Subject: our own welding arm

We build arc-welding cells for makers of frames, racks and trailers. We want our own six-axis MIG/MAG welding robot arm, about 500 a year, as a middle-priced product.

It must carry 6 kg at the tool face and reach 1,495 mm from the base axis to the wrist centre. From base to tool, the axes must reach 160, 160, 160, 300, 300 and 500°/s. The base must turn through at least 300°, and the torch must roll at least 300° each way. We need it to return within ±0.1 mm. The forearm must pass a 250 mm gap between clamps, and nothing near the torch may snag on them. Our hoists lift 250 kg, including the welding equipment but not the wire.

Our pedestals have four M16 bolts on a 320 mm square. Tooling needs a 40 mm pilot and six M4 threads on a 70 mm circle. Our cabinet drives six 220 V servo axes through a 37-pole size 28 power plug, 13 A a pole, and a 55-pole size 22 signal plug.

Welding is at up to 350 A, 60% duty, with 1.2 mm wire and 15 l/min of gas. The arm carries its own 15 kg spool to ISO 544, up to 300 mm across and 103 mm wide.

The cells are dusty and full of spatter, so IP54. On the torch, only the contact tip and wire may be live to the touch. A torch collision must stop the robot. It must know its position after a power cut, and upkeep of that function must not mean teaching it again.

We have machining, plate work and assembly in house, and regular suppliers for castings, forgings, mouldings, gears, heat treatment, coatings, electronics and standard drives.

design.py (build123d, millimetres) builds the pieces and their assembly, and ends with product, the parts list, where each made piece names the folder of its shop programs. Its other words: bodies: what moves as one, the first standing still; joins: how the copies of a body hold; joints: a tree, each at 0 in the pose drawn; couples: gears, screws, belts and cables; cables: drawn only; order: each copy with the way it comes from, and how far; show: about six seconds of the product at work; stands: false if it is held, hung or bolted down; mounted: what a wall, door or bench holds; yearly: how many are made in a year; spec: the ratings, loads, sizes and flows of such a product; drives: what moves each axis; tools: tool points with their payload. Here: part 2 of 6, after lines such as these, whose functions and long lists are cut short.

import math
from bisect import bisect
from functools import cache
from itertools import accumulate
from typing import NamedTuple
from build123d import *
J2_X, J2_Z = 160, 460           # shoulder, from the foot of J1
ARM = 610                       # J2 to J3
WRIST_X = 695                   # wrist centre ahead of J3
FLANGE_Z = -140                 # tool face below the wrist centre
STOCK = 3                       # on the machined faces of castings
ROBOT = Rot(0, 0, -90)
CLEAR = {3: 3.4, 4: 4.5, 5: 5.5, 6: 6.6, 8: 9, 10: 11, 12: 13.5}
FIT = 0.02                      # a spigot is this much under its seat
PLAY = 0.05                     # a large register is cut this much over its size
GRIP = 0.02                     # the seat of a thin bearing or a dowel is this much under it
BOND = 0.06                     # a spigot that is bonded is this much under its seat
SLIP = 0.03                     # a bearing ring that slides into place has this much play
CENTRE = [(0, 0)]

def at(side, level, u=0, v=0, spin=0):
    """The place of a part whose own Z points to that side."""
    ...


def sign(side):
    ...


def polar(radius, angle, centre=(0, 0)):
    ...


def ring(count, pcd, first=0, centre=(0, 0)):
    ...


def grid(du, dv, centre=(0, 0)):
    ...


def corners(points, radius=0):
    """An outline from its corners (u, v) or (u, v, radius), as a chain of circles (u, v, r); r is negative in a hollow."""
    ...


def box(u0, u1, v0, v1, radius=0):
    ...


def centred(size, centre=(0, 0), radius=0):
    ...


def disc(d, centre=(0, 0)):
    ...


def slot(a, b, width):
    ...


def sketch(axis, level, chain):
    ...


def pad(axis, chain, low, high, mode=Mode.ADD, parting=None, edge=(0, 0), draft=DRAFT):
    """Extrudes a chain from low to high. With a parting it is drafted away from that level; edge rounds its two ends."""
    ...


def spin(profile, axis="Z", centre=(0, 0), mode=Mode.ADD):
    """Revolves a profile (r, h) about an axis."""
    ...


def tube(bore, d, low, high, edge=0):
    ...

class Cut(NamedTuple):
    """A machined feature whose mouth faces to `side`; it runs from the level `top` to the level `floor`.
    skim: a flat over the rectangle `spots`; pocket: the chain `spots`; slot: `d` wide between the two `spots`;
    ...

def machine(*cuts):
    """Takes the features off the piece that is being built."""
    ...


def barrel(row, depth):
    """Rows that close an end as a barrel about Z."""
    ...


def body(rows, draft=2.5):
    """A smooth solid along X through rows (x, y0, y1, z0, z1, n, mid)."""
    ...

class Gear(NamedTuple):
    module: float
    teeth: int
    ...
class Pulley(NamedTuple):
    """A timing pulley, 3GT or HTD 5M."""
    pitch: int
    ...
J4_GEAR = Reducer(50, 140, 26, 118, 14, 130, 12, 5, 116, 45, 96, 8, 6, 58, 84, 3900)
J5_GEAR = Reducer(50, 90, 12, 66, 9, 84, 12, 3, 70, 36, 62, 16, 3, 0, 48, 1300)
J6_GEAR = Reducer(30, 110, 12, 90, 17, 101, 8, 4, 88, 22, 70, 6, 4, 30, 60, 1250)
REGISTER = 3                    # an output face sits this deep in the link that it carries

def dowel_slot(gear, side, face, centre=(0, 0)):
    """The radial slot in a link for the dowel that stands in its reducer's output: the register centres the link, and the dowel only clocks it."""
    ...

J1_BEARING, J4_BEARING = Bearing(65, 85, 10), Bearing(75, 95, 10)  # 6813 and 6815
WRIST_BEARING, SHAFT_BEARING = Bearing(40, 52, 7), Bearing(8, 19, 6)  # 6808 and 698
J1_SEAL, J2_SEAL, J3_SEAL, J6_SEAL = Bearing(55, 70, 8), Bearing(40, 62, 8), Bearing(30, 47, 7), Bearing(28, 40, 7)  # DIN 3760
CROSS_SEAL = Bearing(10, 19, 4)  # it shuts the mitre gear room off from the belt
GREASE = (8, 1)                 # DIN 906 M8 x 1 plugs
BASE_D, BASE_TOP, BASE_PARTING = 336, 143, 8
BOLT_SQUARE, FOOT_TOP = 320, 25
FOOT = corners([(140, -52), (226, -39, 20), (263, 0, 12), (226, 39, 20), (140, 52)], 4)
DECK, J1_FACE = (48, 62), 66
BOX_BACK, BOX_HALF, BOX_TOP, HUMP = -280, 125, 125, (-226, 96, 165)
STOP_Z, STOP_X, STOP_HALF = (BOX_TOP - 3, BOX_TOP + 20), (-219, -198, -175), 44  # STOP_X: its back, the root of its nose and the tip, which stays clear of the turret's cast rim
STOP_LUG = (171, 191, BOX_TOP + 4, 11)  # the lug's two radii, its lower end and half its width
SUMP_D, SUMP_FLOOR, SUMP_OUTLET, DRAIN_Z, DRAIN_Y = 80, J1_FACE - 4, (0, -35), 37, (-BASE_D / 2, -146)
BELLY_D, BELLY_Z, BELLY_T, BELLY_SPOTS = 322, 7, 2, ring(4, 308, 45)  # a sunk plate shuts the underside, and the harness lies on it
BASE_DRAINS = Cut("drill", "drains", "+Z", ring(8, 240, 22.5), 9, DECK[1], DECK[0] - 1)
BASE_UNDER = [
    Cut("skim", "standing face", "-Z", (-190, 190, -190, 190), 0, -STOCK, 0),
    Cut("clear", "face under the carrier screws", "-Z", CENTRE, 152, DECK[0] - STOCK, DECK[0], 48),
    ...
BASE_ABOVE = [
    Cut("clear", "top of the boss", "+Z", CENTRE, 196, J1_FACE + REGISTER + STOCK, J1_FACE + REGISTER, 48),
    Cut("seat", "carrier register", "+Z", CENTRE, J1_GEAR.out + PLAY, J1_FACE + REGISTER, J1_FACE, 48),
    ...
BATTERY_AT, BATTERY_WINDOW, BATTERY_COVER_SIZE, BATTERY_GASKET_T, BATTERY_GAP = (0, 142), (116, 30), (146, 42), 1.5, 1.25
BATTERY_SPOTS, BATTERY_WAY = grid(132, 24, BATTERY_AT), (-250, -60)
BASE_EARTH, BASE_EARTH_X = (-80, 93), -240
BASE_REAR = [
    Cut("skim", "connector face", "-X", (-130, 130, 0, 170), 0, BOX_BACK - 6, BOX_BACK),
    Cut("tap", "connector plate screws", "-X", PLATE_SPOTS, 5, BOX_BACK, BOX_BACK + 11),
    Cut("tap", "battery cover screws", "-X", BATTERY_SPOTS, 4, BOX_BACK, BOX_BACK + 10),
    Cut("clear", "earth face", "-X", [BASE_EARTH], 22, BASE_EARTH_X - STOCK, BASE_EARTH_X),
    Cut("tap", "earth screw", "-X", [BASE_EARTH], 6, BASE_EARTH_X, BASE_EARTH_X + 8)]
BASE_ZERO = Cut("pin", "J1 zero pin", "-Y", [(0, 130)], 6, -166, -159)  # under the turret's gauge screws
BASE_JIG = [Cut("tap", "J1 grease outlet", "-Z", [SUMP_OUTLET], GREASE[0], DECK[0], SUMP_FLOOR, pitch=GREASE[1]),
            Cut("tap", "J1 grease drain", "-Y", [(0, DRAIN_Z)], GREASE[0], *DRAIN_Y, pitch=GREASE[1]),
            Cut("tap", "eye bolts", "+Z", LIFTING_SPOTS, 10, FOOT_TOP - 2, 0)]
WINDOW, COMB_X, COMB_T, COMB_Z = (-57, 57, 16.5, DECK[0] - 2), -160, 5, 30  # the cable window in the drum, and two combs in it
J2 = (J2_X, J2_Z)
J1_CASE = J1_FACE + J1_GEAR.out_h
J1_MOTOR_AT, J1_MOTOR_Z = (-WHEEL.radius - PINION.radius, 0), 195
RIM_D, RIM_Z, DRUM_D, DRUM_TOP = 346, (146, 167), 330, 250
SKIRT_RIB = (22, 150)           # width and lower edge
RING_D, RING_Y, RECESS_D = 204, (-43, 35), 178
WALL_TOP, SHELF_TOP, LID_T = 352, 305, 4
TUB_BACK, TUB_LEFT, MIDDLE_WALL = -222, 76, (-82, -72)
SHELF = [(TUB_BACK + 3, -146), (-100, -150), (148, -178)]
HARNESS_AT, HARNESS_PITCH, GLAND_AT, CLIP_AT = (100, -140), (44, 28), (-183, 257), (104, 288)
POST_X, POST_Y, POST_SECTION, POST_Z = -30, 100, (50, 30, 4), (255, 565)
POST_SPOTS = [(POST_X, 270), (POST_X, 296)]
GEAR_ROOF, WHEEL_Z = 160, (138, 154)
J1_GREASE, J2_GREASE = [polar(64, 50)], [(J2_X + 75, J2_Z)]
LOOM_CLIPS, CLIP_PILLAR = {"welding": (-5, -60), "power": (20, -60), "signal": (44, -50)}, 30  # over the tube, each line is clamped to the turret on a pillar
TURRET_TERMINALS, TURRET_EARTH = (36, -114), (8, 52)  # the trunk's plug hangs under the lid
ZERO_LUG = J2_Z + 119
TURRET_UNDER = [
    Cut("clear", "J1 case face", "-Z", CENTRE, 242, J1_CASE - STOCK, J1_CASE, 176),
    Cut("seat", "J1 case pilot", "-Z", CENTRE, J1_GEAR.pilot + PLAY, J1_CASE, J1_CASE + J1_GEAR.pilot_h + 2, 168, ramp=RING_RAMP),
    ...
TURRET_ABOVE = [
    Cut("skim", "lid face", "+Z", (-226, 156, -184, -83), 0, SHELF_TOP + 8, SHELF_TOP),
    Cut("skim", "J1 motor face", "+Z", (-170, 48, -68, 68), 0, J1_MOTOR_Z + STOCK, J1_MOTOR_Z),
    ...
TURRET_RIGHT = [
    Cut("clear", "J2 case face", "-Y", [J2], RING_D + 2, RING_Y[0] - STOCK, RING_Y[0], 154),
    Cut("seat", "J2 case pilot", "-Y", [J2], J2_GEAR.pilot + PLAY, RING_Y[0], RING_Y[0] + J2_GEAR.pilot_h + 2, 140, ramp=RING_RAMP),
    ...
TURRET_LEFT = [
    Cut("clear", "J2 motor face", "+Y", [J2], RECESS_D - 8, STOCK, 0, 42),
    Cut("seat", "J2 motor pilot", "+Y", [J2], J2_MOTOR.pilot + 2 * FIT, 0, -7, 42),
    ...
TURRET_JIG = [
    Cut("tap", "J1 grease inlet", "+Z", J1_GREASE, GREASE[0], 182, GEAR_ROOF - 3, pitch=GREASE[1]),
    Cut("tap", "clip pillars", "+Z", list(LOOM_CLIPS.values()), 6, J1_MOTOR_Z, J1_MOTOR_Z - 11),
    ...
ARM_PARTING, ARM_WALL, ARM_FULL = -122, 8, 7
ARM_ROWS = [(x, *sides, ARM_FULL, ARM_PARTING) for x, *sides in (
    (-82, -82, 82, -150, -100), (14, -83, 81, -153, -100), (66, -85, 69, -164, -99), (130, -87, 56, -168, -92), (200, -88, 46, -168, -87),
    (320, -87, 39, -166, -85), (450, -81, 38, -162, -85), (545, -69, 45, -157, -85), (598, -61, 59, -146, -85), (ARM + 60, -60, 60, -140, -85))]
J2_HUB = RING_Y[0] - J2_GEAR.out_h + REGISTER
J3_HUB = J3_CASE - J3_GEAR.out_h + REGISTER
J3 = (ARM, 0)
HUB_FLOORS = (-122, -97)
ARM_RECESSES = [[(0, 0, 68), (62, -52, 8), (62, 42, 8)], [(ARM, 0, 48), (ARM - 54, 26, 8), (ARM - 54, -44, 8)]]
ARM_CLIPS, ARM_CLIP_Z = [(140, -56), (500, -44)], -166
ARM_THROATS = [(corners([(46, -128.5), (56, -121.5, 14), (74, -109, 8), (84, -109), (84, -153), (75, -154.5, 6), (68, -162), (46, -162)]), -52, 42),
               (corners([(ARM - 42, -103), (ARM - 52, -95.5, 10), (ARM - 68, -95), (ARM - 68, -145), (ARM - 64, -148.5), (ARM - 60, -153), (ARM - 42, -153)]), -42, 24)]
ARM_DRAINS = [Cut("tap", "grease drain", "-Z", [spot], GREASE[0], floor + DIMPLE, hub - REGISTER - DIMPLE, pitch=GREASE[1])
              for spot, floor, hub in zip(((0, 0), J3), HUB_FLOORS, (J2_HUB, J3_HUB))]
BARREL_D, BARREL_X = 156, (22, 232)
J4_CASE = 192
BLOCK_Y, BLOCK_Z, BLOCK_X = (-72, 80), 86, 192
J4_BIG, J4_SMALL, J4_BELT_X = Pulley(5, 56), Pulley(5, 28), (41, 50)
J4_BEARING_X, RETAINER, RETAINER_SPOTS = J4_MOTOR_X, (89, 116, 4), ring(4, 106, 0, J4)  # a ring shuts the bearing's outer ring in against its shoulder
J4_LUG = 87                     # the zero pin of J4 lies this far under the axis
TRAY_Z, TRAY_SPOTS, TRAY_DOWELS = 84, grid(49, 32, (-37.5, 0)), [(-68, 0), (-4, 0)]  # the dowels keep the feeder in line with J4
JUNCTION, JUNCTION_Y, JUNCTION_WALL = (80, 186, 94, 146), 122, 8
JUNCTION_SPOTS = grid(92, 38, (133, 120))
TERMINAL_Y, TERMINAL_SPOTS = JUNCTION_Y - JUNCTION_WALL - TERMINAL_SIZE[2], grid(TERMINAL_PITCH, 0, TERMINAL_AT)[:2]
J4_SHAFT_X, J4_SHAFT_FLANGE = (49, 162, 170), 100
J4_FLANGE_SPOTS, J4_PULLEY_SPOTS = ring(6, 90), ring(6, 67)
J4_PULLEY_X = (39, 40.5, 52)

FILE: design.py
J4_PULLEY = [(J4_GEAR.bore / 2, J4_PULLEY_X[0], -0.5), (J4_BIG.tip + 3, J4_PULLEY_X[0]), (J4_BIG.tip + 3, J4_PULLEY_X[1]), (J4_BIG.tip, J4_PULLEY_X[1]),
             (J4_BIG.tip, J4_PULLEY_X[2], -0.3), ((J4_BEARING.bore + PLAY) / 2, J4_PULLEY_X[2], -0.5), ((J4_BEARING.bore + PLAY) / 2, J4_SHAFT_X[0]), (J4_GEAR.bore / 2, J4_SHAFT_X[0], -0.5)]
J4_PULLEY_HOLES = [Cut("drill", "shaft screws", "-Z", J4_PULLEY_SPOTS, CLEAR[3], J4_PULLEY_X[0], J4_SHAFT_X[0] + 1),
                   Cut("clear", "screw heads", "-Z", J4_PULLEY_SPOTS, 6, J4_PULLEY_X[0], J4_PULLEY_X[0] + 3.5, CLEAR[3])]
J4_SPACER = tube(J4_BEARING.bore + 0.1, 80, J4_PULLEY_X[2], J4_BEARING_X - 0.2, 0.3)  # it keeps the bearing on its shoulder
OUTLET_Y, J4_OUTLETS, J3_OUTLETS, FEEDER_OUTLET, GAS_OUTLET = 106, (140, 156), (124, 140), 108, (108, 90)
JUNCTION_LEADS = [Cut("drill", "J4 leads", "+Z", [(x, OUTLET_Y) for x in J4_OUTLETS], 8, JUNCTION[3], JUNCTION[3] - 6),
                  Cut("drill", "J3 leads, feeder lead and gas hose", "-Z", [*((x, OUTLET_Y) for x in (*J3_OUTLETS, FEEDER_OUTLET)), GAS_OUTLET], 8, JUNCTION[2], JUNCTION[2] + 6)]
TERMINAL_THREADS = Cut("tap", "terminal block screws", "-Y", TERMINAL_SPOTS, 3, JUNCTION_Y - JUNCTION_WALL, JUNCTION_Y - JUNCTION_WALL + 4.5)
JUNCTION_ROOM = Cut("pocket", "inside", "-Y", box(JUNCTION[0] + 13, JUNCTION[1] - 13, JUNCTION[2] + 3, JUNCTION[3] - 3, 7), 0, BLOCK_Y[1], JUNCTION_Y - JUNCTION_WALL)
JUNCTION_HOLES = [Cut("drill", "screws", "+Y", JUNCTION_SPOTS, CLEAR[4], JUNCTION_Y, BLOCK_Y[1] - 1),
                  Cut("clear", "screw heads", "+Y", JUNCTION_SPOTS, 8, JUNCTION_Y, BLOCK_Y[1] + 27, CLEAR[4])]

# ---------------------------------------------------------------- forearm: origin at the wrist centre
DISC_D, DISC_X = 160, (J4_CASE + J4_GEAR.out_h - REGISTER - WRIST_X, -441)
PRONG_Y, BAY_FLOOR, RIM_Y, RIM = 72, 80, 92, 11
GASKET_T, GASKET_GAP, COVER_Y, COVER_WALL = 1.5, 1, 111, 4.5
LIMITER = (4.5, 5.6, 8)         # split sleeves in the covers stop the screws when the foam is squeezed by a third
NOSE_D, J5_HOUSING = 128, 114
MARK_D, MARK_DEEP = 3, 2        # a pair of these marks finds the right motor turn of J5 or J6; the encoder gives the angle within it
SIDE = [(0, 0, NOSE_D / 2), (-22, 144, -80), (-256, 45, 60), (-378, 75, 30), (-443, 63, 16), (-443, 38, 16), (-275, -58, -80), (-108, -80, -55)]
COVER_SPOTS = [(-451, 69), (-451, 31), (-256, 99.5), (-275, 27.5), (-32, 59), (-53, -39.5), (57.5, -10)]
BRIDGE = [(-458, 26), (-236, 26), (-236, 56), (-224, 62), (-208, 110), (-458, 110)]
TUNNEL = [(DISC_X[1], 32, 3), (-243, 32), (-243, 60), (-230, 68), (-222, 92, 3), (-254, 98, 20), (-378, 98, 20), (DISC_X[1], 74, 3)]
SMALL, BIG, BELT_WIDE, J5_BELT_Y, J6_BELT_Y = Pulley(3, 26), Pulley(3, 42), 6, -92, 97.5
MOTOR_Z = 62
J5_SPAN, J6_SPAN = 280.4, 340.5  # centres of the 663-3GT and 759-3GT belts
J5_MOTOR_AT, J6_MOTOR_AT = ((-math.sqrt(span ** 2 - MOTOR_Z ** 2), MOTOR_Z) for span in (J5_SPAN, J6_SPAN))
WRIST_PLATE, WRIST_PLATE_SQUARE = (86, 46, 4), (67, 24)
J5_CASE = -BAY_FLOOR
J5_OUT = J5_CASE + J5_GEAR.out_h
HUB_D, HUB_FLANGE, HUB_SPOTS = 72, 92, ring(4, 83, 35)
HUB_FLOAT = 0.4                 # the hub centres itself in the wrist's support bearing before its screws are tightened, so that the J5 reducer alone sets the axis
GUIDE_OD, GUIDE_D, GUIDE_BORE, GUIDE_SEAT = 56, 55, 50, 14
ACCESS_D, ZERO_HOLE = 14, (NOSE_D / 2 + 0.5, -76, 0)
LEAD_X = -402
LEAD_SPOTS = [(LEAD_X + along, way * 20) for along in (-5, 5) for way in (1, -1)]  # where the wrist leads rise into the motor tunnel
LEAD_SLOT = slot((LEAD_X, -16), (LEAD_X, 16), 26)
COVER_LEAD_YS, COVER_LEAD_Z = (12, -12, 4, -4), 130  # where they leave the elbow, under the guide tube
COVER_SLOT = slot(*((y, COVER_LEAD_Z) for y in COVER_LEAD_YS[:2]), 14)
TOP_SCREWS = [s for s in J4_GEAR.out_spots() if s[1] > 30]


def bay_cuts(side, motor):
    """What both belt bays have: the cover's face, and the seat and window of a wrist motor."""
    way, (x, z) = sign(side), motor
    return [Cut("skim", "cover face", side, (-464, 70, -70, 110), 0, way * (RIM_Y + STOCK), way * RIM_Y),
            Cut("pocket", "motor plate seat", side, box(x - 46, x + 46, z - 24, z + 24, 7), 0, way * (BAY_FLOOR + 2), way * BAY_FLOOR),
            Cut("clear", "motor window", side, [motor], 57, way * (BAY_FLOOR + 2), way * (PRONG_Y - 3), 48),
            Cut("clear", "face round the wrist axis", side, CENTRE, 98, way * (BAY_FLOOR + 2), way * BAY_FLOOR, 66)]


def bay_threads(side, motor):
    way = sign(side)
    return [Cut("tap", "cover screws", side, COVER_SPOTS, 4, way * RIM_Y, way * (RIM_Y - 11)),
            Cut("tap", "motor plate screws", side, grid(*WRIST_PLATE_SQUARE, motor), 4, way * BAY_FLOOR, way * (BAY_FLOOR - 10))]


FOREARM_RIGHT = [*bay_cuts("-Y", J5_MOTOR_AT),
                 Cut("seat", "J5 reducer flange", "-Y", CENTRE, J5_GEAR.flange + PLAY, J5_CASE, J5_CASE + J5_GEAR.flange_h, 66),
                 Cut("clear", "J5 output passage", "-Y", CENTRE, J5_GEAR.out + 4, J5_CASE + J5_GEAR.flange_h, -47, 66)]
FOREARM_LEFT = [*bay_cuts("+Y", J6_MOTOR_AT), Cut("seat", "J6 input hub", "+Y", CENTRE, HUB_D + PLAY, BAY_FLOOR, PRONG_Y - 1, 66)]
FOREARM_REAR = [
    Cut("clear", "J4 face", "-X", CENTRE, DISC_D + 6, DISC_X[0] - STOCK, DISC_X[0], 44),
    Cut("seat", "J4 output register", "-X", CENTRE, J4_GEAR.out + PLAY, DISC_X[0], DISC_X[0] + REGISTER, 44),
    Cut("seat", "guide tube seat", "-X", CENTRE, GUIDE_D, DISC_X[0] + REGISTER, DISC_X[0] + REGISTER + GUIDE_SEAT, 44),
    Cut("clear", "cable passage", "-X", CENTRE, GUIDE_BORE, DISC_X[0] + REGISTER + GUIDE_SEAT, DISC_X[1] + 1, 44),
    dowel_slot(J4_GEAR, "-X", DISC_X[0] + REGISTER)]
FOREARM_JIG = [*bay_threads("-Y", J5_MOTOR_AT), *bay_threads("+Y", J6_MOTOR_AT),
               Cut("tap", "J5 reducer screws", "-Y", J5_GEAR.spots(), J5_GEAR.screw, J5_CASE + J5_GEAR.flange_h, J5_CASE + J5_GEAR.flange_h + 9),
               Cut("tap", "J6 input hub screws", "+Y", HUB_SPOTS, 4, BAY_FLOOR, PRONG_Y - 2),
               Cut("drill", "J4 output screws", "-X", J4_GEAR.out_spots(), CLEAR[6], DISC_X[0] + REGISTER, DISC_X[1] + 1),
               Cut("drill", "driver holes for the two top screws", "+X", TOP_SCREWS, ACCESS_D, BRIDGE[1][0], BRIDGE[1][0] - 9),
               Cut("drill", "J5 zero gauge", "+X", [ZERO_HOLE[1:]], ACCESS_D, ZERO_HOLE[0] + 0.5, ZERO_HOLE[0] - 7),
               Cut("drill", "J5 zero mark", "+Z", [(0, -58)], MARK_D, J5_HOUSING / 2, J5_HOUSING / 2 - MARK_DEEP),
               Cut("pin", "J4 zero pin", "+X", [(0, -J4_LUG)], 6, DISC_X[0] + 15, DISC_X[0] - 2)]
GUIDE_START = BARREL_X[0] - 10 - WRIST_X  # the tube runs out through the elbow's cover, and walls the cable way off from the drive
GUIDE_TUBE = [(GUIDE_BORE / 2, GUIDE_START, -1.5), (GUIDE_OD / 2, GUIDE_START, -0.5), (GUIDE_OD / 2, DISC_X[0]), ((GUIDE_D - BOND) / 2, DISC_X[0]),
              ((GUIDE_D - BOND) / 2, DISC_X[0] + REGISTER + GUIDE_SEAT, -0.5), (GUIDE_BORE / 2, DISC_X[0] + REGISTER + GUIDE_SEAT, -0.3)]
# The torch cable runs in an insulating tube of its own, from the feeder to past the wrist leads; two rubber combs centre it, and hold the leads in the ring round it
TORCH_GUIDE_D, TORCH_GUIDE_BORE, TORCH_GUIDE_X = 30, 25, (-40 - WRIST_X, LEAD_X + 14)
TORCH_GUIDE = tube(TORCH_GUIDE_BORE, TORCH_GUIDE_D, *TORCH_GUIDE_X, 0.8)
GUIDE_COMB_T, GUIDE_COMBS = 8, (GUIDE_START + 2, DISC_X[0] + 4)
GUIDE_LEADS = [polar(20, way * angle - 90) for angle in (65, 36) for way in (1, -1)]
COVER_SEAT = RIM_Y + LIMITER[2]

# ---------------------------------------------------------------- wrist: origin at its centre
DRUM_WRIST, DRUM_Z, ROOF = 120, (-122, -66), -74
J6_CASE = FLANGE_Z + 14 + J6_GEAR.out_h
J6_WHEEL_GEAR, J6_PINION_GEAR, J6_GEAR_Z = Gear(1, 50, 0.05), Gear(1, 22, 0.05), (-86, -78)
MITRE, MITRE_BACK = Gear(1.25, 20, 0.12), 23
SHAFT_Y = J6_WHEEL_GEAR.radius + J6_PINION_GEAR.radius
SHAFT_D, SLEEVE_D, SLEEVE_COLLAR, SLEEVE_SEAT = SHAFT_BEARING.bore, 27, 29, ROOF + 2
LEFT_CHEEK, CHEEK_Y = (18, 69), (J5_OUT - REGISTER, -32, -29)
CHEEK = [(0, 0, 47), (-40, -50, -10), (-30, DRUM_Z[1] - 1, 0), (30, DRUM_Z[1] - 1, 0), (40, -50, -10)]
FOOT_SPOTS, FOOT_DOWELS = [(x, -39.5) for x in (-15, 0, 15)], [(x, -39.5) for x in (-24, 24)]
SEAL_TUBE_SEAT, MITRE_ROOM = 29, (48, 22)  # the room's diameter and its floor
SLEEVE_SCREW = Cut("tap", "sleeve set screw", "+X", [(SHAFT_Y, -58)], 5, 42, SLEEVE_D / 2 - 2)
# Each gear room has an inlet, and an outlet that stands open while it is filled
WRIST_GREASE = [Cut("tap", name, side, [spot], GREASE[0], top, floor, pitch=GREASE[1]) for name, side, spot, top, floor in (
    ("grease inlet of the mitre gears", "+Z", (0, SHAFT_Y), 54, 22), ("grease outlet of the mitre gears", "-X", (MITRE_ROOM[1] + 8, 0), -45, -22),
    ("grease inlet of the spur gears", "-X", (0, -80), -DRUM_WRIST / 2, -43), ("grease outlet of the spur gears", "-Y", (0, -80), -DRUM_WRIST / 2, -43))]
WRIST_DIMPLES = [(SLEEVE_SCREW, 10), (WRIST_GREASE[1], 16)]  # where the skin slopes, a cast dimple of this diameter gives the drill a square start
WRIST_MARK = Cut("drill", "J6 zero mark", "+X", [(0, DRUM_Z[0] + 5)], MARK_D, DRUM_WRIST / 2, DRUM_WRIST / 2 - MARK_DEEP)
WRIST_UNDER = [
    Cut("clear", "drum end", "-Z", CENTRE, DRUM_WRIST + 4, DRUM_Z[0] - STOCK, DRUM_Z[0]),
    Cut("clear", "room for the J6 flange", "-Z", CENTRE, J6_GEAR.flange + 1, DRUM_Z[0], J6_CASE),
    Cut("seat", "J6 reducer pilot and gear room", "-Z", CENTRE, J6_GEAR.pilot + FIT, J6_CASE, ROOF),
    Cut("clear", "pinion room", "-Z", [(0, SHAFT_Y)], SLEEVE_COLLAR + 1, J6_CASE, SLEEVE_SEAT),
    Cut("clear", "foot screw heads", "-Z", FOOT_SPOTS, 10, J6_CASE, ROOF),
    Cut("seat", "sleeve bore", "-Z", [(0, SHAFT_Y)], SLEEVE_D, SLEEVE_SEAT, -10),
    Cut("seat", "seal tube", "-Z", CENTRE, SEAL_TUBE_SEAT, ROOF, DRUM_Z[1] + 3),
    Cut("drill", "foot screws", "-Z", FOOT_SPOTS, CLEAR[5], ROOF, DRUM_Z[1] + 2),
    Cut("tap", "J6 reducer screws", "-Z", J6_GEAR.spots(), J6_GEAR.screw, J6_CASE, J6_CASE + 10)]
WRIST_ABOVE = [Cut("skim", "cheek seat", "+Z", (-64, 64, -64, -22), 0, DRUM_Z[1] + 2, DRUM_Z[1] - 1),
               Cut("clear", "face under the seal tube", "+Z", CENTRE, 35, DRUM_Z[1] + 2, DRUM_Z[1], SEAL_TUBE_SEAT),
               Cut("ream", "cheek dowels", "+Z", FOOT_DOWELS, 4 + FIT, DRUM_Z[1] - 1, DRUM_Z[1] - 6)]
WRIST_LEFT = [
    Cut("clear", "hub face", "+Y", CENTRE, 96, LEFT_CHEEK[1] + STOCK, LEFT_CHEEK[1]),
    Cut("seat", "support bearing", "+Y", CENTRE, WRIST_BEARING.d - GRIP, LEFT_CHEEK[1], LEFT_CHEEK[1] - WRIST_BEARING.width),
    Cut("clear", "mitre gear room", "+Y", CENTRE, MITRE_ROOM[0], LEFT_CHEEK[1] - WRIST_BEARING.width, MITRE_ROOM[1])]
CHEEK_OUTSIDE = [Cut("seat", "J5 output register", "-Y", CENTRE, J5_GEAR.out + FIT, CHEEK_Y[0], J5_OUT),
                 Cut("drill", "J5 output screws", "-Y", J5_GEAR.out_spots(), CLEAR[3], J5_OUT, CHEEK_Y[1] + 1),
                 dowel_slot(J5_GEAR, "-Y", J5_OUT)]
CHEEK_MARK = Cut("drill", "J5 zero mark", "+X", [(-42, 0)], MARK_D, CHEEK[0][2], CHEEK[0][2] - MARK_DEEP)
CHEEK_INSIDE = [Cut("clear", "screw heads", "+Y", J5_GEAR.out_spots(), 6, CHEEK_Y[1], CHEEK_Y[1] - 3, CLEAR[3])]
CHEEK_FOOT = [Cut("tap", "foot screws", "-Z", FOOT_SPOTS, 5, DRUM_Z[1] - 1, DRUM_Z[1] + 11), Cut("ream", "dowels", "-Z", FOOT_DOWELS, 4 - GRIP, DRUM_Z[1] - 1, DRUM_Z[1] + 5)]
CHEEK_BOSS = 52
HUB_Y = (LEFT_CHEEK[1] - WRIST_BEARING.width, BAY_FLOOR + 4)
CROSS_BEARINGS = (SHAFT_Y + MITRE_BACK + 1, HUB_Y[1] - SHAFT_BEARING.width)
UPRIGHT_BEARINGS = (-MITRE_BACK - 1 - SHAFT_BEARING.width, ROOF)
SHAFT_SEAT = SHAFT_BEARING.d - GRIP / 2


def bearing_bore(low, high, first, second):
    """The inside of a sleeve from high to low, with a shaft bearing's seat at each end."""
    seat, neck = SHAFT_SEAT / 2, SHAFT_BEARING.d / 2 - 1.5
    return [(seat, high, -0.3), (seat, second), (neck, second), (neck, first + SHAFT_BEARING.width), (seat, first + SHAFT_BEARING.width), (seat, low, -0.3)]


HUB_JOURNAL, HUB_SHOULDER = WRIST_BEARING.bore - SLIP, LEFT_CHEEK[1] + 0.5  # the shoulder clears the bearing
HUB_NOSE_D, HUB_NOSES = 26, (CROSS_BEARINGS[0], HUB_Y[1] + 1 + CROSS_SEAL.width)  # the inner nose holds a bearing, the outer one the seal
J6_HUB = [(HUB_NOSE_D / 2, HUB_NOSES[0], -0.3), (HUB_NOSE_D / 2, HUB_Y[0]), (HUB_JOURNAL / 2, HUB_Y[0], -0.5), (HUB_JOURNAL / 2, HUB_SHOULDER), (22, HUB_SHOULDER), (22, PRONG_Y - 1),
          ((HUB_D - HUB_FLOAT) / 2, PRONG_Y - 1, -0.5), ((HUB_D - HUB_FLOAT) / 2, BAY_FLOOR), (HUB_FLANGE / 2, BAY_FLOOR, -0.3), (HUB_FLANGE / 2, HUB_Y[1], -0.3),
          (HUB_NOSE_D / 2, HUB_Y[1]), (HUB_NOSE_D / 2, HUB_NOSES[1], -0.3), *bearing_bore(*HUB_NOSES, *CROSS_BEARINGS)]
HUB_HOLES = Cut("drill", "flange screws", "+Z", [(u, -v) for u, v in HUB_SPOTS], CLEAR[4], HUB_Y[1], BAY_FLOOR - 1)
SLEEVE = [(SLEEVE_COLLAR / 2, ROOF, -0.3), (SLEEVE_COLLAR / 2, SLEEVE_SEAT), ((SLEEVE_D - FIT) / 2, SLEEVE_SEAT), ((SLEEVE_D - FIT) / 2, -MITRE_BACK - 1, -0.5),
          *bearing_bore(ROOF, -MITRE_BACK - 1, *UPRIGHT_BEARINGS[::-1])]
SHAFT_END = 13                  # both shafts end this far from the apex of the mitre gears
PINION_SHAFT = [(0, J6_GEAR_Z[0] - 0.5), (J6_PINION_GEAR.tip, J6_GEAR_Z[0] - 0.5, -0.3), (J6_PINION_GEAR.tip, J6_GEAR_Z[1] + 0.5, -0.3), (5.5, J6_GEAR_Z[1] + 0.5),
                (5.5, UPRIGHT_BEARINGS[1]), (SHAFT_D / 2, UPRIGHT_BEARINGS[1]), (SHAFT_D / 2, -SHAFT_END, -0.5), (0, -SHAFT_END)]
CROSS_TRACK = (HUB_Y[1], HUB_NOSES[1] + 1)  # the collar between bearing and pulley is the seal's hardened track
CROSS_SHAFT = [(0, SHAFT_Y + SHAFT_END), (SHAFT_D / 2, SHAFT_Y + SHAFT_END, -0.5), (SHAFT_D / 2, CROSS_TRACK[0]), (CROSS_SEAL.bore / 2, CROSS_TRACK[0], -0.3),
               (CROSS_SEAL.bore / 2, CROSS_TRACK[1]), (SHAFT_D / 2, CROSS_TRACK[1]), (SHAFT_D / 2, 105, -0.5), (0, 105)]
MITRE_SCREW = MITRE_BACK - 3.5
J6_WHEEL_SPOTS, J6_WHEEL_BORE = ring(6, 40), 33
J6_WHEEL = tube(J6_WHEEL_BORE + FIT, 2 * J6_WHEEL_GEAR.tip, *J6_GEAR_Z, 0.3)
J6_WHEEL_HOLES = Cut("drill", "hub screws", "+Z", J6_WHEEL_SPOTS, CLEAR[3], J6_GEAR_Z[1], J6_GEAR_Z[0] - 1)
J6_OUT = J6_CASE - J6_GEAR.out_h
# A hardened, ground tube runs on into the flange's lip seal, which shuts the gear room. The bush in it insulates and guides the torch cable, and is pushed out when worn
BUSH_END, BUSH_D, BUSH_BORE, BUSH_COLLAR = J6_OUT - J6_SEAL.width - 1, 25.4, 23, (34, DRUM_Z[1] + 2, DRUM_Z[1] + 6)  # the collars' diameter, and the top of each
SEAL_TUBE_D = SEAL_TUBE_SEAT + 2 * GRIP
SEAL_TUBE = [(BUSH_D / 2, BUSH_END), (J6_SEAL.bore / 2 - 0.6, BUSH_END), (J6_SEAL.bore / 2, BUSH_END + 2), (J6_SEAL.bore / 2, ROOF - 1), (SEAL_TUBE_D / 2, ROOF), (SEAL_TUBE_D / 2, DRUM_Z[1]),
             (BUSH_COLLAR[0] / 2, DRUM_Z[1]), (BUSH_COLLAR[0] / 2, BUSH_COLLAR[1], -0.3), (BUSH_D / 2, BUSH_COLLAR[1], -0.5)]
CABLE_BUSH = [(BUSH_BORE / 2, BUSH_END, -0.3), (BUSH_D / 2 - 0.1, BUSH_END, -0.3), (BUSH_D / 2 - 0.1, ROOF - 3), (BUSH_D / 2 + 2 * GRIP, ROOF - 2), (BUSH_D / 2 + 2 * GRIP, BUSH_COLLAR[1]),
              (BUSH_COLLAR[0] / 2, BUSH_COLLAR[1]), (BUSH_COLLAR[0] / 2, BUSH_COLLAR[2], -0.5), (BUSH_BORE / 2, BUSH_COLLAR[2], 4)]
TOOL_SPOTS, TOOL_PILOT, TOOL_DOWEL = ring(6, J6_GEAR.out_pcd), 40, (26, 0)
FLANGE = [(TOOL_PILOT / 2, FLANGE_Z, -0.5), (44, FLANGE_Z), (52, -130), (59, -129), (59, DRUM_Z[0] - 1, -0.5), ((J6_GEAR.out + FIT) / 2, DRUM_Z[0] - 1, -0.5),
          ((J6_GEAR.out + FIT) / 2, J6_OUT), (TOOL_PILOT / 2, J6_OUT, -0.5)]
FLANGE_HOLES = [Cut("drill", "J6 output screws", "-Z", J6_GEAR.out_spots(), CLEAR[4], FLANGE_Z, DRUM_Z[0] - 2),
                Cut("clear", "screw heads", "-Z", J6_GEAR.out_spots(), 8, FLANGE_Z, FLANGE_Z + 5, CLEAR[4]),
                Cut("tap", "tool screws", "-Z", TOOL_SPOTS, 4, FLANGE_Z, FLANGE_Z + 9), Cut("ream", "tool dowel", "-Z", [TOOL_DOWEL], 4 - GRIP, FLANGE_Z, FLANGE_Z + 6)]
FLANGE_SLOT, FLANGE_MARK = dowel_slot(J6_GEAR, "+Z", J6_OUT), Cut("drill", "J6 zero mark", "+X", [(0, J6_OUT)], MARK_D, 59, 59 - MARK_DEEP)

# ---------------------------------------------------------------- torch
# The current runs in a brass socket, which a pinch screw draws shut round the neck, metal on metal; the screw lies in a flat of the neck, which so can't drop out.
# An insulating holder covers the socket and holds its flange against the shock sensor's insulated nose. One cross pin clocks neck, socket and sensor.
# A sleeve covers the neck, so that nothing outside is live
SENSOR_D, SENSOR_END, SENSOR_NOSE, SENSOR_PILOT = 104, -230, 48, 24
NECK_D, NECK_WALL, NECK_TOP, NECK_KNEE, NECK_ANGLE, NECK_R, NECK_END = 16, 3, -223, -322, 25, 80, 62
NECK_SLEEVE_D, NECK_BORE = 18.4, NECK_D + 0.1
COLLAR_Z, COLLAR_D, HOLDER_D, HOLDER_END = (-286, -267), 29, 52, -262
SOCKET_Z, SOCKET_FLANGE, SOCKET_BODY = (-259, SENSOR_END - 4, -200), 35, 32  # its end, its shoulder and its top
KEY_D, KEY_Z, SLIT = 3, -226, 1
PINCH_AT, PINCH_SEAT, CROSS_SLIT_Z = (10, -252), -7.2, -245
NOZZLE_FRAME = Pos(0, 0, NECK_KNEE) * Rot(0, NECK_ANGLE, 0)
NECK_SOCKET = [(NECK_BORE / 2, SOCKET_Z[0], -0.5), (SOCKET_BODY / 2, SOCKET_Z[0], -0.5), (SOCKET_BODY / 2, SOCKET_Z[1]), (SOCKET_FLANGE / 2, SOCKET_Z[1], -0.3),
               (SOCKET_FLANGE / 2, SENSOR_END, -0.3), ((SENSOR_PILOT - FIT) / 2, SENSOR_END), ((SENSOR_PILOT - FIT) / 2, SOCKET_Z[2], -1), (5, SOCKET_Z[2]), (5, NECK_TOP), (NECK_BORE / 2, NECK_TOP)]
CABLE_THREAD = Cut("tap", "torch cable", "+Z", CENTRE, 16, SOCKET_Z[2], SOCKET_Z[2] - 14, pitch=1)
NECK_CORD, NECK_RING_Z = 1.5, -239
NECK_GROOVE = tube(0, NECK_D + 1.6 * NECK_CORD, NECK_RING_Z - 1, NECK_RING_Z + 1)  # its O-ring keeps the gas from the slits
SOCKET_KEY = Cut("pin", "cross pin", "+X", [(0, KEY_Z)], KEY_D - GRIP, SENSOR_PILOT / 2, NECK_D / 2 - 2)
NECK_NOTCH = Cut("skim", "notch for the cross pin", "+Z", (NECK_D / 2 - NECK_WALL - 1, NECK_D / 2 + 1, -(KEY_D + FIT) / 2, (KEY_D + FIT) / 2), 0, NECK_TOP, KEY_Z - 2)
NECK_FLAT = Cut("skim", "flat for the pinch screw", "+Y", (-5, 5, PINCH_AT[1] - 2.5, PINCH_AT[1] + 2.5), 0, NECK_D / 2, PINCH_AT[0] - 2.8)
SOCKET_SLITS = [Cut("skim", "slit", "-X", (0, SOCKET_BODY / 2 + 1, SOCKET_Z[0] - 1, CROSS_SLIT_Z), 0, -SLIT / 2, SLIT / 2),
                Cut("skim", "cross slit", "-Z", (-SOCKET_BODY, SOCKET_BODY, -4, SOCKET_BODY), 0, CROSS_SLIT_Z - SLIT / 2, CROSS_SLIT_Z + SLIT / 2)]
PINCH_SCREW = [Cut("clear", "screw head", "-X", [PINCH_AT], 9, -SOCKET_BODY / 2, PINCH_SEAT), Cut("drill", "way for the screw", "-X", [PINCH_AT], CLEAR[5], PINCH_SEAT, 0),
               Cut("tap", "pinch screw", "-X", [PINCH_AT], 5, SLIT / 2, SOCKET_BODY / 2 - 1)]
HOLDER = [(NECK_SLEEVE_D / 2 + 0.3, HOLDER_END, -0.5), (HOLDER_D / 2, HOLDER_END, -1), (HOLDER_D / 2, -243), (HOLDER_D / 2 + 3, -240), (HOLDER_D / 2 + 3, SENSOR_END - 0.1, -1),
          (SOCKET_FLANGE / 2 + 0.1, SENSOR_END - 0.1), (SOCKET_FLANGE / 2 + 0.1, SOCKET_Z[1]), (SOCKET_BODY / 2 + 0.1, SOCKET_Z[1], -0.3),
          (SOCKET_BODY / 2 + 0.1, SOCKET_Z[0] - 0.5), (NECK_SLEEVE_D / 2 + 0.3, SOCKET_Z[0] - 0.5)]
HOLDER_SPOTS, HOLDER_SEAT = ring(4, 42), -242
HOLDER_HOLES = [Cut("drill", "screws", "-Z", HOLDER_SPOTS, CLEAR[3], HOLDER_END, SENSOR_END + 1), Cut("clear", "screw heads", "-Z", HOLDER_SPOTS, 6, HOLDER_END, HOLDER_SEAT, CLEAR[3])]
HOLDER_WAY = Cut("clear", "way for the pinch screw", "-X", [PINCH_AT], 9.5, -HOLDER_D / 2, -4)  # a plug shuts it
LUG_HALF, LUG_END, COLLAR_SCREW_AT = 6, -23, (-18, sum(COLLAR_Z) / 2)
LUG_ROOT, LUG_BLEND = -15.5, 3.5
COLLAR = [(0, 0, COLLAR_D / 2), (LUG_ROOT, LUG_HALF + LUG_BLEND, -LUG_BLEND), (LUG_END + 1, LUG_HALF - 1, 1), (LUG_END + 1, 1 - LUG_HALF, 1), (LUG_ROOT, -LUG_HALF - LUG_BLEND, -LUG_BLEND)]
COLLAR_BORE = Cut("seat", "seat for the sleeve", "+Z", CENTRE, NECK_SLEEVE_D, COLLAR_Z[1], COLLAR_Z[0] - 1)
COLLAR_SCREW = [Cut("clear", "screw head", "+Y", [COLLAR_SCREW_AT], 8, LUG_HALF + 4, LUG_HALF - 0.5), Cut("drill", "way for the screw", "+Y", [COLLAR_SCREW_AT], CLEAR[4], LUG_HALF, 0),
                Cut("tap", "collar screw", "+Y", [COLLAR_SCREW_AT], 4, -SLIT / 2, -LUG_HALF - 2)]
COLLAR_SLIT = Cut("skim", "slit", "+Y", (LUG_END - 1, 2 - NECK_SLEEVE_D / 2, COLLAR_Z[0] - 1, COLLAR_Z[1] + 1), 0, SLIT / 2, -SLIT / 2)

# The torch's end, along the nozzle: the tip holder screws into the neck, the insulator onto the tip holder, the nozzle onto the insulator
TIP_THREAD, NOZZLE_THREAD, FINE_RELIEF = (12, 1), (18, 1), (1.6, 2)  # a relief is this much under its thread, and this wide
NOZZLE_D, NOZZLE_BORE, NOZZLE_Z, TIP_Z, TIP_BORE, STUD_END = 22, 15, (-156, -100), -132, 5, 14 - NECK_END
TIP_L, TIP_STUD = 28, 7        # the M6 x 28 contact tip, overall and of its thread: it ends 3 inside the nozzle
INSULATOR_Z, INSULATOR_NUT = (NOZZLE_Z[1] - 9, -55), (-102, -NECK_END - 3)  # its two ends, and those of the tip holder's thread in it


def threaded(thread, end, shoulder):
    """The outline of a fine thread from its chamfered end, through its relief, to a shoulder."""
    r, under, relief = thread[0] / 2, (thread[0] - FINE_RELIEF[0]) / 2, shoulder + math.copysign(FINE_RELIEF[1], end - shoulder)
    return [(r, end, -0.7), (r, relief), (under, relief), (under, shoulder)]


NECK_THREAD = Cut("tap", "tip holder", "-Z", CENTRE, TIP_THREAD[0], -NECK_END, STUD_END + 2, pitch=TIP_THREAD[1])
TIP_HOLDER = [(TIP_BORE / 2, TIP_Z), (5, TIP_Z, -0.5), (5, INSULATOR_NUT[0]), *threaded(TIP_THREAD, *INSULATOR_NUT), (NECK_D / 2, INSULATOR_NUT[1], -0.3),
              (NECK_D / 2, -NECK_END, -0.3), *threaded(TIP_THREAD, STUD_END, -NECK_END)[::-1], (TIP_BORE / 2, STUD_END)]
TIP_HOLES = [Cut("tap", "contact tip", "-Z", CENTRE, 6, TIP_Z, TIP_Z + 10), Cut("drill", "gas ports", "+X", [(0, -112)], 2.5, 5, -5.5)]
INSULATOR = [(TIP_THREAD[0] / 2, INSULATOR_Z[0]), (NOZZLE_THREAD[0] / 2, INSULATOR_Z[0], -0.7), (NOZZLE_THREAD[0] / 2, NOZZLE_Z[1]), (NOZZLE_D / 2, NOZZLE_Z[1], -0.5),
             (NOZZLE_D / 2, INSULATOR_Z[1], -0.5), (NECK_SLEEVE_D / 2 + 0.3, INSULATOR_Z[1]), (NECK_SLEEVE_D / 2 + 0.3, INSULATOR_NUT[1]), (TIP_THREAD[0] / 2, INSULATOR_NUT[1])]
INSULATOR_THREAD = Cut("tap", "tip holder", "-Z", CENTRE, TIP_THREAD[0], INSULATOR_Z[0], INSULATOR_NUT[1], pitch=TIP_THREAD[1])
NOZZLE_NUT = Cut("tap", "insulator", "+Z", CENTRE, NOZZLE_THREAD[0], NOZZLE_Z[1], INSULATOR_Z[0] - 3, pitch=NOZZLE_THREAD[1])
NOZZLE = [(NOZZLE_BORE / 2, NOZZLE_Z[0]), (NOZZLE_BORE / 2 + 1, NOZZLE_Z[0]), (NOZZLE_D / 2, -132), (NOZZLE_D / 2, NOZZLE_Z[1], -0.5), (NOZZLE_BORE / 2, NOZZLE_Z[1])]

# ---------------------------------------------------------------- feeder and spool
FEEDER_X, FEEDER_SPOTS = -196, grid(124, 58, (-196, 0))
TRAY_X, TRAY_HALF, TRAY_HIGH, SHEET_T = (-284, 12), 50, 26, 4
STANDOFF_H = 25
FEEDER_FOOT = TRAY_Z + SHEET_T + STANDOFF_H
SPOOL, SPOOL_D, SPOOL_Y = (-60, 497), 280, (201, 301)
SPOOL_PLATE_Y, GUARD_D, GUARD_T, GUARD_ARC = 183, 344, 3, 258
SPOOL_ARM, SPOOL_TAB, SPOOL_SLANT = 220, (-143, -53, 95), 135  # the tab's distance; its two edges and its height; the way that it faces

COUPLING_AT, COUPLING_THREAD, COUPLING_STUB, COUPLING_DISC = (-112, 64), (12, 1.25), 16, (50, 3)
SPOOL_FRAME = ROBOT * at("+Y", SPOOL_PLATE_Y, *SPOOL, spin=-SPOOL_SLANT)
SPACER_SPOTS, SPACER_D = [(POST_X, SPOOL[1] - 50), (POST_X, SPOOL[1] + 50)], 26
SPACER_L = SPOOL_PLATE_Y - POST_Y - POST_SECTION[1]
SPACER_THREADS = [Cut("tap", "plate screw", "+Z", CENTRE, 8, SPACER_L, SPACER_L - 16), Cut("tap", "post screw", "-Z", CENTRE, 8, 0, 18)]
SPINDLE_D, SPINDLE_SPOTS = 84, ring(3, 66, 45)
GUARD_THREADS = Cut("tap", "guard screws", "+Z", ring(3, 190, 60), 4, SHEET_T, 0)


def on_spool_plate(u, v):
    return tuple((SPOOL_FRAME.inverse() * ROBOT * Pos(u, SPOOL_PLATE_Y, v)).position)[:2]


PLATE_SPACERS = [on_spool_plate(*spot) for spot in SPACER_SPOTS]
PLATE_SLOTS = [slot(*(on_spool_plate(SPOOL[0] + u, SPOOL[1] + v) for u in (-12, 12)), 14) for v in (-66, 66)]
POST_FAR, POST_WALL = POST_Y + POST_SECTION[1], POST_SECTION[2]
POST_HOLES = [Cut("drill", "way for the foot screws", "+Y", POST_SPOTS, 15, POST_FAR, POST_FAR - POST_WALL - 1),
              Cut("drill", "foot screws", "+Y", POST_SPOTS, CLEAR[8], POST_Y + POST_WALL, POST_Y - 1),
              Cut("drill", "way for the spacer screws", "-Y", SPACER_SPOTS, 15, POST_Y, POST_Y + POST_WALL + 1),
              Cut("drill", "spacer screws", "-Y", SPACER_SPOTS, CLEAR[8], POST_FAR - POST_WALL, POST_FAR + 1)]


# ---------------------------------------------------------------- castings: the skin as cast, its cored rooms, then the machining
def casting(skin, rooms, *cuts):
    with BuildPart() as part:
        add(skin)
        if rooms:
            add(rooms, mode=Mode.SUBTRACT)
        machine(*cuts)
    return part.part


def base_foot():
    with BuildPart() as foot:
        pad("Z", FOOT, -STOCK, 62, parting=BASE_PARTING)
        pad("Y", corners([(130, -10), (270, -10), (270, FOOT_TOP), (222, FOOT_TOP, 10), (150, 61), (130, 61)]), -60, 60, Mode.INTERSECT)
        pad("Z", corners([(130, -42), (250, -24), (250, 24), (130, 42)], 4), FOOT_TOP, 70, Mode.SUBTRACT, FOOT_TOP, (3, 0), draft=-3)
    return foot.part


@cache
def base_skin():
    radius = BASE_D / 2
    with BuildPart() as base:
        spin([(0, -STOCK), (radius - 0.3, -STOCK), (radius, BASE_PARTING), (radius - 2.6, BASE_TOP, 3), (0, BASE_TOP)])
        with PolarLocations(0, 4, 45):
            add(base_foot())
        pad("Z", box(radius - 8, radius + 6, -8, 8, 3), -STOCK, 22, parting=BASE_PARTING, edge=(0, 2))  # locating lug
        pad("Z", box(BOX_BACK - 5, -100, -BOX_HALF, BOX_HALF, 14), BASE_PARTING, BOX_TOP, parting=BASE_PARTING, edge=(0, 8))
        pad("Z", box(BOX_BACK - 4.5, HUMP[0] + 2, -HUMP[1] - 3, HUMP[1] + 3, 9), BOX_TOP - 12, HUMP[2], parting=BASE_PARTING, edge=(0, 3))
        spin([(0, J1_FACE + REGISTER + STOCK), (92, J1_FACE + REGISTER + STOCK), (94, DECK[1], 4), (152.5, DECK[1], 8), (154.5, BASE_TOP + 1), (0, BASE_TOP + 1)], mode=Mode.SUBTRACT)
    return base.part


@cache
def base_rooms():
    with BuildPart() as under:
        spin([(0, -STOCK - 1), (155, -STOCK - 1), (155, DECK[0], 8), (82, DECK[0]), (79, DECK[0] - STOCK), (24, DECK[0] - STOCK), (24, 76), (0, 76)])
        with PolarLocations(0, 4, 45):
            add(Solid.extrude(sketch("Y", -7, corners([(84, 50), (84, 42), (160, 30), (160, 50)])), (0, 14, 0)), mode=Mode.SUBTRACT)
        for spot in BELLY_SPOTS:
            pad("Z", disc(16, spot), BELLY_Z - STOCK, DECK[0] + 2, Mode.SUBTRACT)
        pad("Y", box(-10, 10, DRAIN_Z - 10, DECK[0] + 12, 9), DRAIN_Y[0] + 8, DRAIN_Y[1], Mode.SUBTRACT)
    with BuildPart() as rooms:
        pad("Z", box(BOX_BACK + 16, -110, -BOX_HALF + 10, BOX_HALF - 10, 8), 16, BOX_TOP - 12, edge=(4, 4))
        pad("Z", box(STOP_X[0] - 2, STOP_X[1] + 4, -STOP_HALF - 4, STOP_HALF + 4, 12), BOX_TOP - 35, BOX_TOP, Mode.SUBTRACT, edge=(4, 0))  # boss for the stop's screws and dowels
        pad("Z", box(STOP_X[0] - 4, -150, -STOP_HALF - 8, STOP_HALF + 8, 12), BOX_TOP - 16, BOX_TOP, Mode.SUBTRACT, edge=(3, 0))
        pad("X", box(BASE_EARTH[0] - 8, BASE_EARTH[0] + 8, BASE_EARTH[1] - 8, BOX_TOP, 6), BASE_EARTH_X - STOCK, BASE_EARTH_X + 16, Mode.SUBTRACT)
        pad("Z", box(BOX_BACK + 16.5, HUMP[0] - 9, -HUMP[1] + 9, HUMP[1] - 9, 6), BOX_TOP - 2, HUMP[2] - 7, edge=(4, 4))
        pad("X", centred(BATTERY_WINDOW, BATTERY_AT, 3), BOX_BACK - 8, BOX_BACK + 24)
        pad("Z", disc(10, BATTERY_WAY), BOX_TOP - 16, BOX_TOP + 2)
        spin(tube(0, BASE_D - 4, 0, 170), mode=Mode.SUBTRACT)
        pad("X", box(-94, 94, 28, 106, 6), BOX_BACK - 8, BOX_BACK + 20)
        pad("X", box(*WINDOW, 8), -180, -130)
        add(under.part)
    return rooms.part


def make_base():
    return casting(base_skin(), base_rooms(), BASE_DRAINS, *BASE_UNDER, *BASE_ABOVE, *BASE_REAR, BASE_ZERO, *BASE_JIG)


def turret_upright():
    """The hollow body under the shoulder ring: it leans forward and flares down and back."""
    with BuildPart() as part:
        pad("Y", corners([(28, 200), (202, 212), (226, WALL_TOP + 4), (28, WALL_TOP)], 6), -84, 100, parting=0)
        pad("Z", corners([(240, -90), (240, 38), (20, 98), (20, -90)]), 190, 370, Mode.INTERSECT)
        pad("X", corners([(-84, 195), (110, 195), (110, 365), (-44, 365)]), 20, 240, Mode.INTERSECT)
    return part.part


def turret_shelf():
    with BuildPart() as part:
        pad("Z", corners([(-120, 0), (-120, -149), *SHELF[1:], (152.5, 0)], 8), 180, SHELF_TOP + STOCK)
        pad("X", corners([(1, 181), (-80, 184), (-182, 262), (-182, 320), (1, 320)]), -130, 160, Mode.INTERSECT)
    return part.part


def turret_tub():
    with BuildPart() as part:
        pad("Y", box(TUB_BACK, 40, 170, 330, 8), -152, TUB_LEFT, parting=0)
        pad("Z", corners([(-230, 80), (-230, -145.6), (-100, -150), (-60, -140), (50, -60), (50, 80)]), 160, SHELF_TOP + STOCK, Mode.INTERSECT)
    return part.part


@cache
def turret_skin():
    boss, drum, rim = J1_CASE - STOCK, DRUM_D / 2, RIM_D / 2
    with BuildPart() as turret:
        spin([(0, boss), (117, boss), (117, 166, 6), (158, 166, 5), (158, RIM_Z[0]), (rim, RIM_Z[0], 2), (rim, RIM_Z[1], 3), (drum, RIM_Z[1] + 4, 3),
              (drum, DRUM_TOP, 14), (0, DRUM_TOP + 8)])
        spin([(0, 122), (41, 122, 10), (41, 170), (0, 170)], centre=J1_MOTOR_AT)
        with PolarLocations(0, 3, -90, 270):  # ribs in the skirt feed the two gauge pads and the stop lug as they freeze
            add(Solid.extrude(sketch("X", 110, box(-SKIRT_RIB[0] / 2, SKIRT_RIB[0] / 2, SKIRT_RIB[1], 172, 3)), (52, 0, 0)))
        add(turret_tub())
        add(turret_shelf())
        add(turret_upright())
        pad("Y", box(-108, 66, 230, WALL_TOP + 1, 6), MIDDLE_WALL[0], MIDDLE_WALL[1] + 4, parting=0)
        pad("Y", box(30, 67, 231, WALL_TOP, 6), MIDDLE_WALL[1], 0, parting=0)
        pad("Y", [(*J2, RING_D / 2), (20, 392, -36), (54, 346, 4), (216, 346, 6)], RING_Y[0] - STOCK, RING_Y[1], parting=0, edge=(0, 2))
        pad("Y", disc(RECESS_D, J2), STOCK, RING_Y[1] + 1, Mode.SUBTRACT, RING_Y[1], (3, 0), draft=2)
        pad("Y", corners([(J2_X - 30, 552), (J2_X + 30, 552), (J2_X + 21, ZERO_LUG + 11), (J2_X - 21, ZERO_LUG + 11)], 4), -40, -28, parting=-28)
        pad("X", corners([(-31, ZERO_LUG + 9), (-31, 556), (14, 556)], 1), J2_X - 5, J2_X + 5)  # its gusset
        inner, outer, low, half = STOP_LUG
        pad("Y", corners([(inner, low), (outer, low), (outer, 160), (186, 216), (160, 216), (160, 150), (inner, 150)], 2), -half, half, parting=0, draft=3)  # J1 stop lug
        for low, high in ((-182, -160), (160, 182)):
            pad("Y", box(-32, 32, 150, 180, 7), low, high, parting=0)
        pad("Y", box(POST_X - 30, POST_X + 30, 236, SHELF_TOP + 4, 6), TUB_LEFT - 4, POST_Y + STOCK, parting=0)
        pad("Y", disc(42, GLAND_AT), -153, -140, parting=-140, draft=5)
        pad("Y", disc(22, CLIP_AT), -179, -166, parting=-166, draft=5)
    return turret.part


@cache
def turret_rooms():
    with BuildPart() as duct:
        pad("Z", corners([(-207, MIDDLE_WALL[0]), (-207, -136), (-100, -139.5), (137, -165), (139, MIDDLE_WALL[0])], 10), 182, SHELF_TOP + 12)
        pad("X", corners([(-60, 190), (-76, 194), (-172, 268), (-172, 330), (-60, 330)]), -112, 150, Mode.INTERSECT)
        pad("Z", corners([(-207, MIDDLE_WALL[0]), (-207, -136), (-100, -139.5), (-70, -128), (-70, MIDDLE_WALL[0])], 10), 182, SHELF_TOP + 12, edge=(4, 0))
    with BuildPart() as tub:
        spin([(0, 176), (DRUM_D / 2 - 9, 176, 6), (DRUM_D / 2 - 9, DRUM_TOP - 9, 8), (0, DRUM_TOP - 4)])
        pad("Y", box(-170, 170, 160, 270), MIDDLE_WALL[0], MIDDLE_WALL[1], Mode.SUBTRACT)
        pad("X", box(-170, 170, 160, 270), 150, 170, Mode.SUBTRACT)
        pad("Z", corners([(TUB_BACK + 10, MIDDLE_WALL[1]), (55, MIDDLE_WALL[1]), (55, 69), (TUB_BACK + 10, 69)], 10), 181, WALL_TOP + 12, edge=(4, 0))
        pad("Z", corners([(40, -38), (149, -38), (149, 51), (40, 80)], 10), 200, WALL_TOP - 12, edge=(0, 5))
        pad("Y", box(-20, 120, 200, 294, 20), -100, -30)
        pad("Z", corners([(90, -30), (90, -92), (138.5, -92), (138.5, -70), (148.5, -56), (148.5, -30)], 5), 210, 293.5, edge=(0, 4))  # it leaves even walls in the front corner
        pad("Z", box(J1_MOTOR_AT[0] - 67, J1_MOTOR_AT[0] + 67, -66, 66, 14), 160, J1_MOTOR_Z + STOCK, Mode.SUBTRACT)
        spin(tube(0, 88, 160, J1_MOTOR_Z + STOCK), mode=Mode.SUBTRACT)
        spin(tube(0, 20, 160, J1_MOTOR_Z + STOCK), centre=TURRET_EARTH, mode=Mode.SUBTRACT)
        for spot in LOOM_CLIPS.values():
            spin(tube(0, 14, 160, J1_MOTOR_Z), centre=spot, mode=Mode.SUBTRACT)
        for spot in J1_GREASE:
            spin(tube(0, 20, 160, 182), centre=spot, mode=Mode.SUBTRACT)
    with BuildPart() as rooms:
        add(tub.part)
        add(duct.part)
        pad("Y", disc(20, GLAND_AT), -148, -128, parting=-128, edge=(3, 0))  # it thins the gland's boss, where that is drilled out
        spin([(0, 105), (88, 105), (88, 127), (84, 127), (84, GEAR_ROOF + 4, 6), (54, GEAR_ROOF + 4), (50, GEAR_ROOF - STOCK), (26, GEAR_ROOF - STOCK), (26, 205), (0, 205)])
        spin([(0, 133), (29, 133, 4), (29, 176), (45, 184), (45, 205), (0, 205)], centre=J1_MOTOR_AT)
        spin([(0, -52), (77, -52), (77, -29), (70, -29), (68, -22), (21, -22), (21, 8), (0, 8)], "Y", J2)
        pad("X", corners([(-68, 224), (34, 224), (32, 322), (0, 346), (-38, 340)], 6), 160, 240, edge=(4, 0))  # the pocket between the front ribs
    return rooms.part


def make_turret():
    return casting(turret_skin(), turret_rooms(), *TURRET_UNDER, *TURRET_ABOVE, *TURRET_RIGHT, *TURRET_LEFT, *TURRET_JIG)


@cache
def lower_arm_skin():
    with BuildPart() as arm:
        add(body([*barrel(ARM_ROWS[0], 82), *ARM_ROWS[1:-1], *barrel(ARM_ROWS[-1], -60)[::-1]]))
        pad("Z", disc(146), -112, J2_HUB + STOCK, parting=-112, draft=3)
        pad("Z", disc(112, J3), -102, J3_HUB + STOCK, parting=-102, draft=3)
        pad("Z", disc(32, (ZERO_LUG - J2_Z, 0)), -99, -80, parting=-99, draft=5, edge=(0, 2))
        pad("Z", box(ARM - 108, ARM - 82, -24, 24, 5), -91, -58, parting=-91, draft=3, edge=(0, 2))
        pad("Z", disc(16, (ARM - 76, 30)), -93, -62, parting=-93, draft=3, edge=(0, 2))  # a peg beside the J3 zero pad
        for spot in ARM_CLIPS:
            pad("Z", disc(22, spot), ARM_CLIP_Z - STOCK, -154, parting=-154, draft=5)
        for drain in ARM_DRAINS:
            pad("Z", disc(24, *drain.spots), drain.floor, drain.floor + 15, Mode.SUBTRACT, drain.floor + 15, (2, 0), draft=5)
    return arm.part


@cache
def lower_arm_rooms():
    inside = [(x, y0 + ARM_WALL, y1 - ARM_WALL, z0 + ARM_WALL, z1 - ARM_WALL, 5, mid) for x, y0, y1, z0, z1, n, mid in ARM_ROWS[2:-2]]
    with BuildPart() as rooms:
        add(body([(78, -72, 56, -155, -108, 5, ARM_PARTING), *inside[1:], (ARM - 52, -58, 39, -146, -94, 5, ARM_PARTING)]))
        for spot in ARM_CLIPS:
            pad("Z", disc(18, spot), ARM_CLIP_Z, ARM_CLIP_Z + 20, Mode.SUBTRACT, ARM_CLIP_Z + 20, (0, 3), draft=-10)
        for recess, floor in zip(ARM_RECESSES, HUB_FLOORS):
            pad("Z", recess, -195, floor - STOCK, parting=floor, edge=(0, 2))
        for throat in ARM_THROATS:
            pad("Y", *throat)
        for drain in ARM_DRAINS:
            pad("Z", disc(24, *drain.spots), drain.top - 15, drain.top, parting=drain.top - 15, edge=(0, 2), draft=5)
    return rooms.part
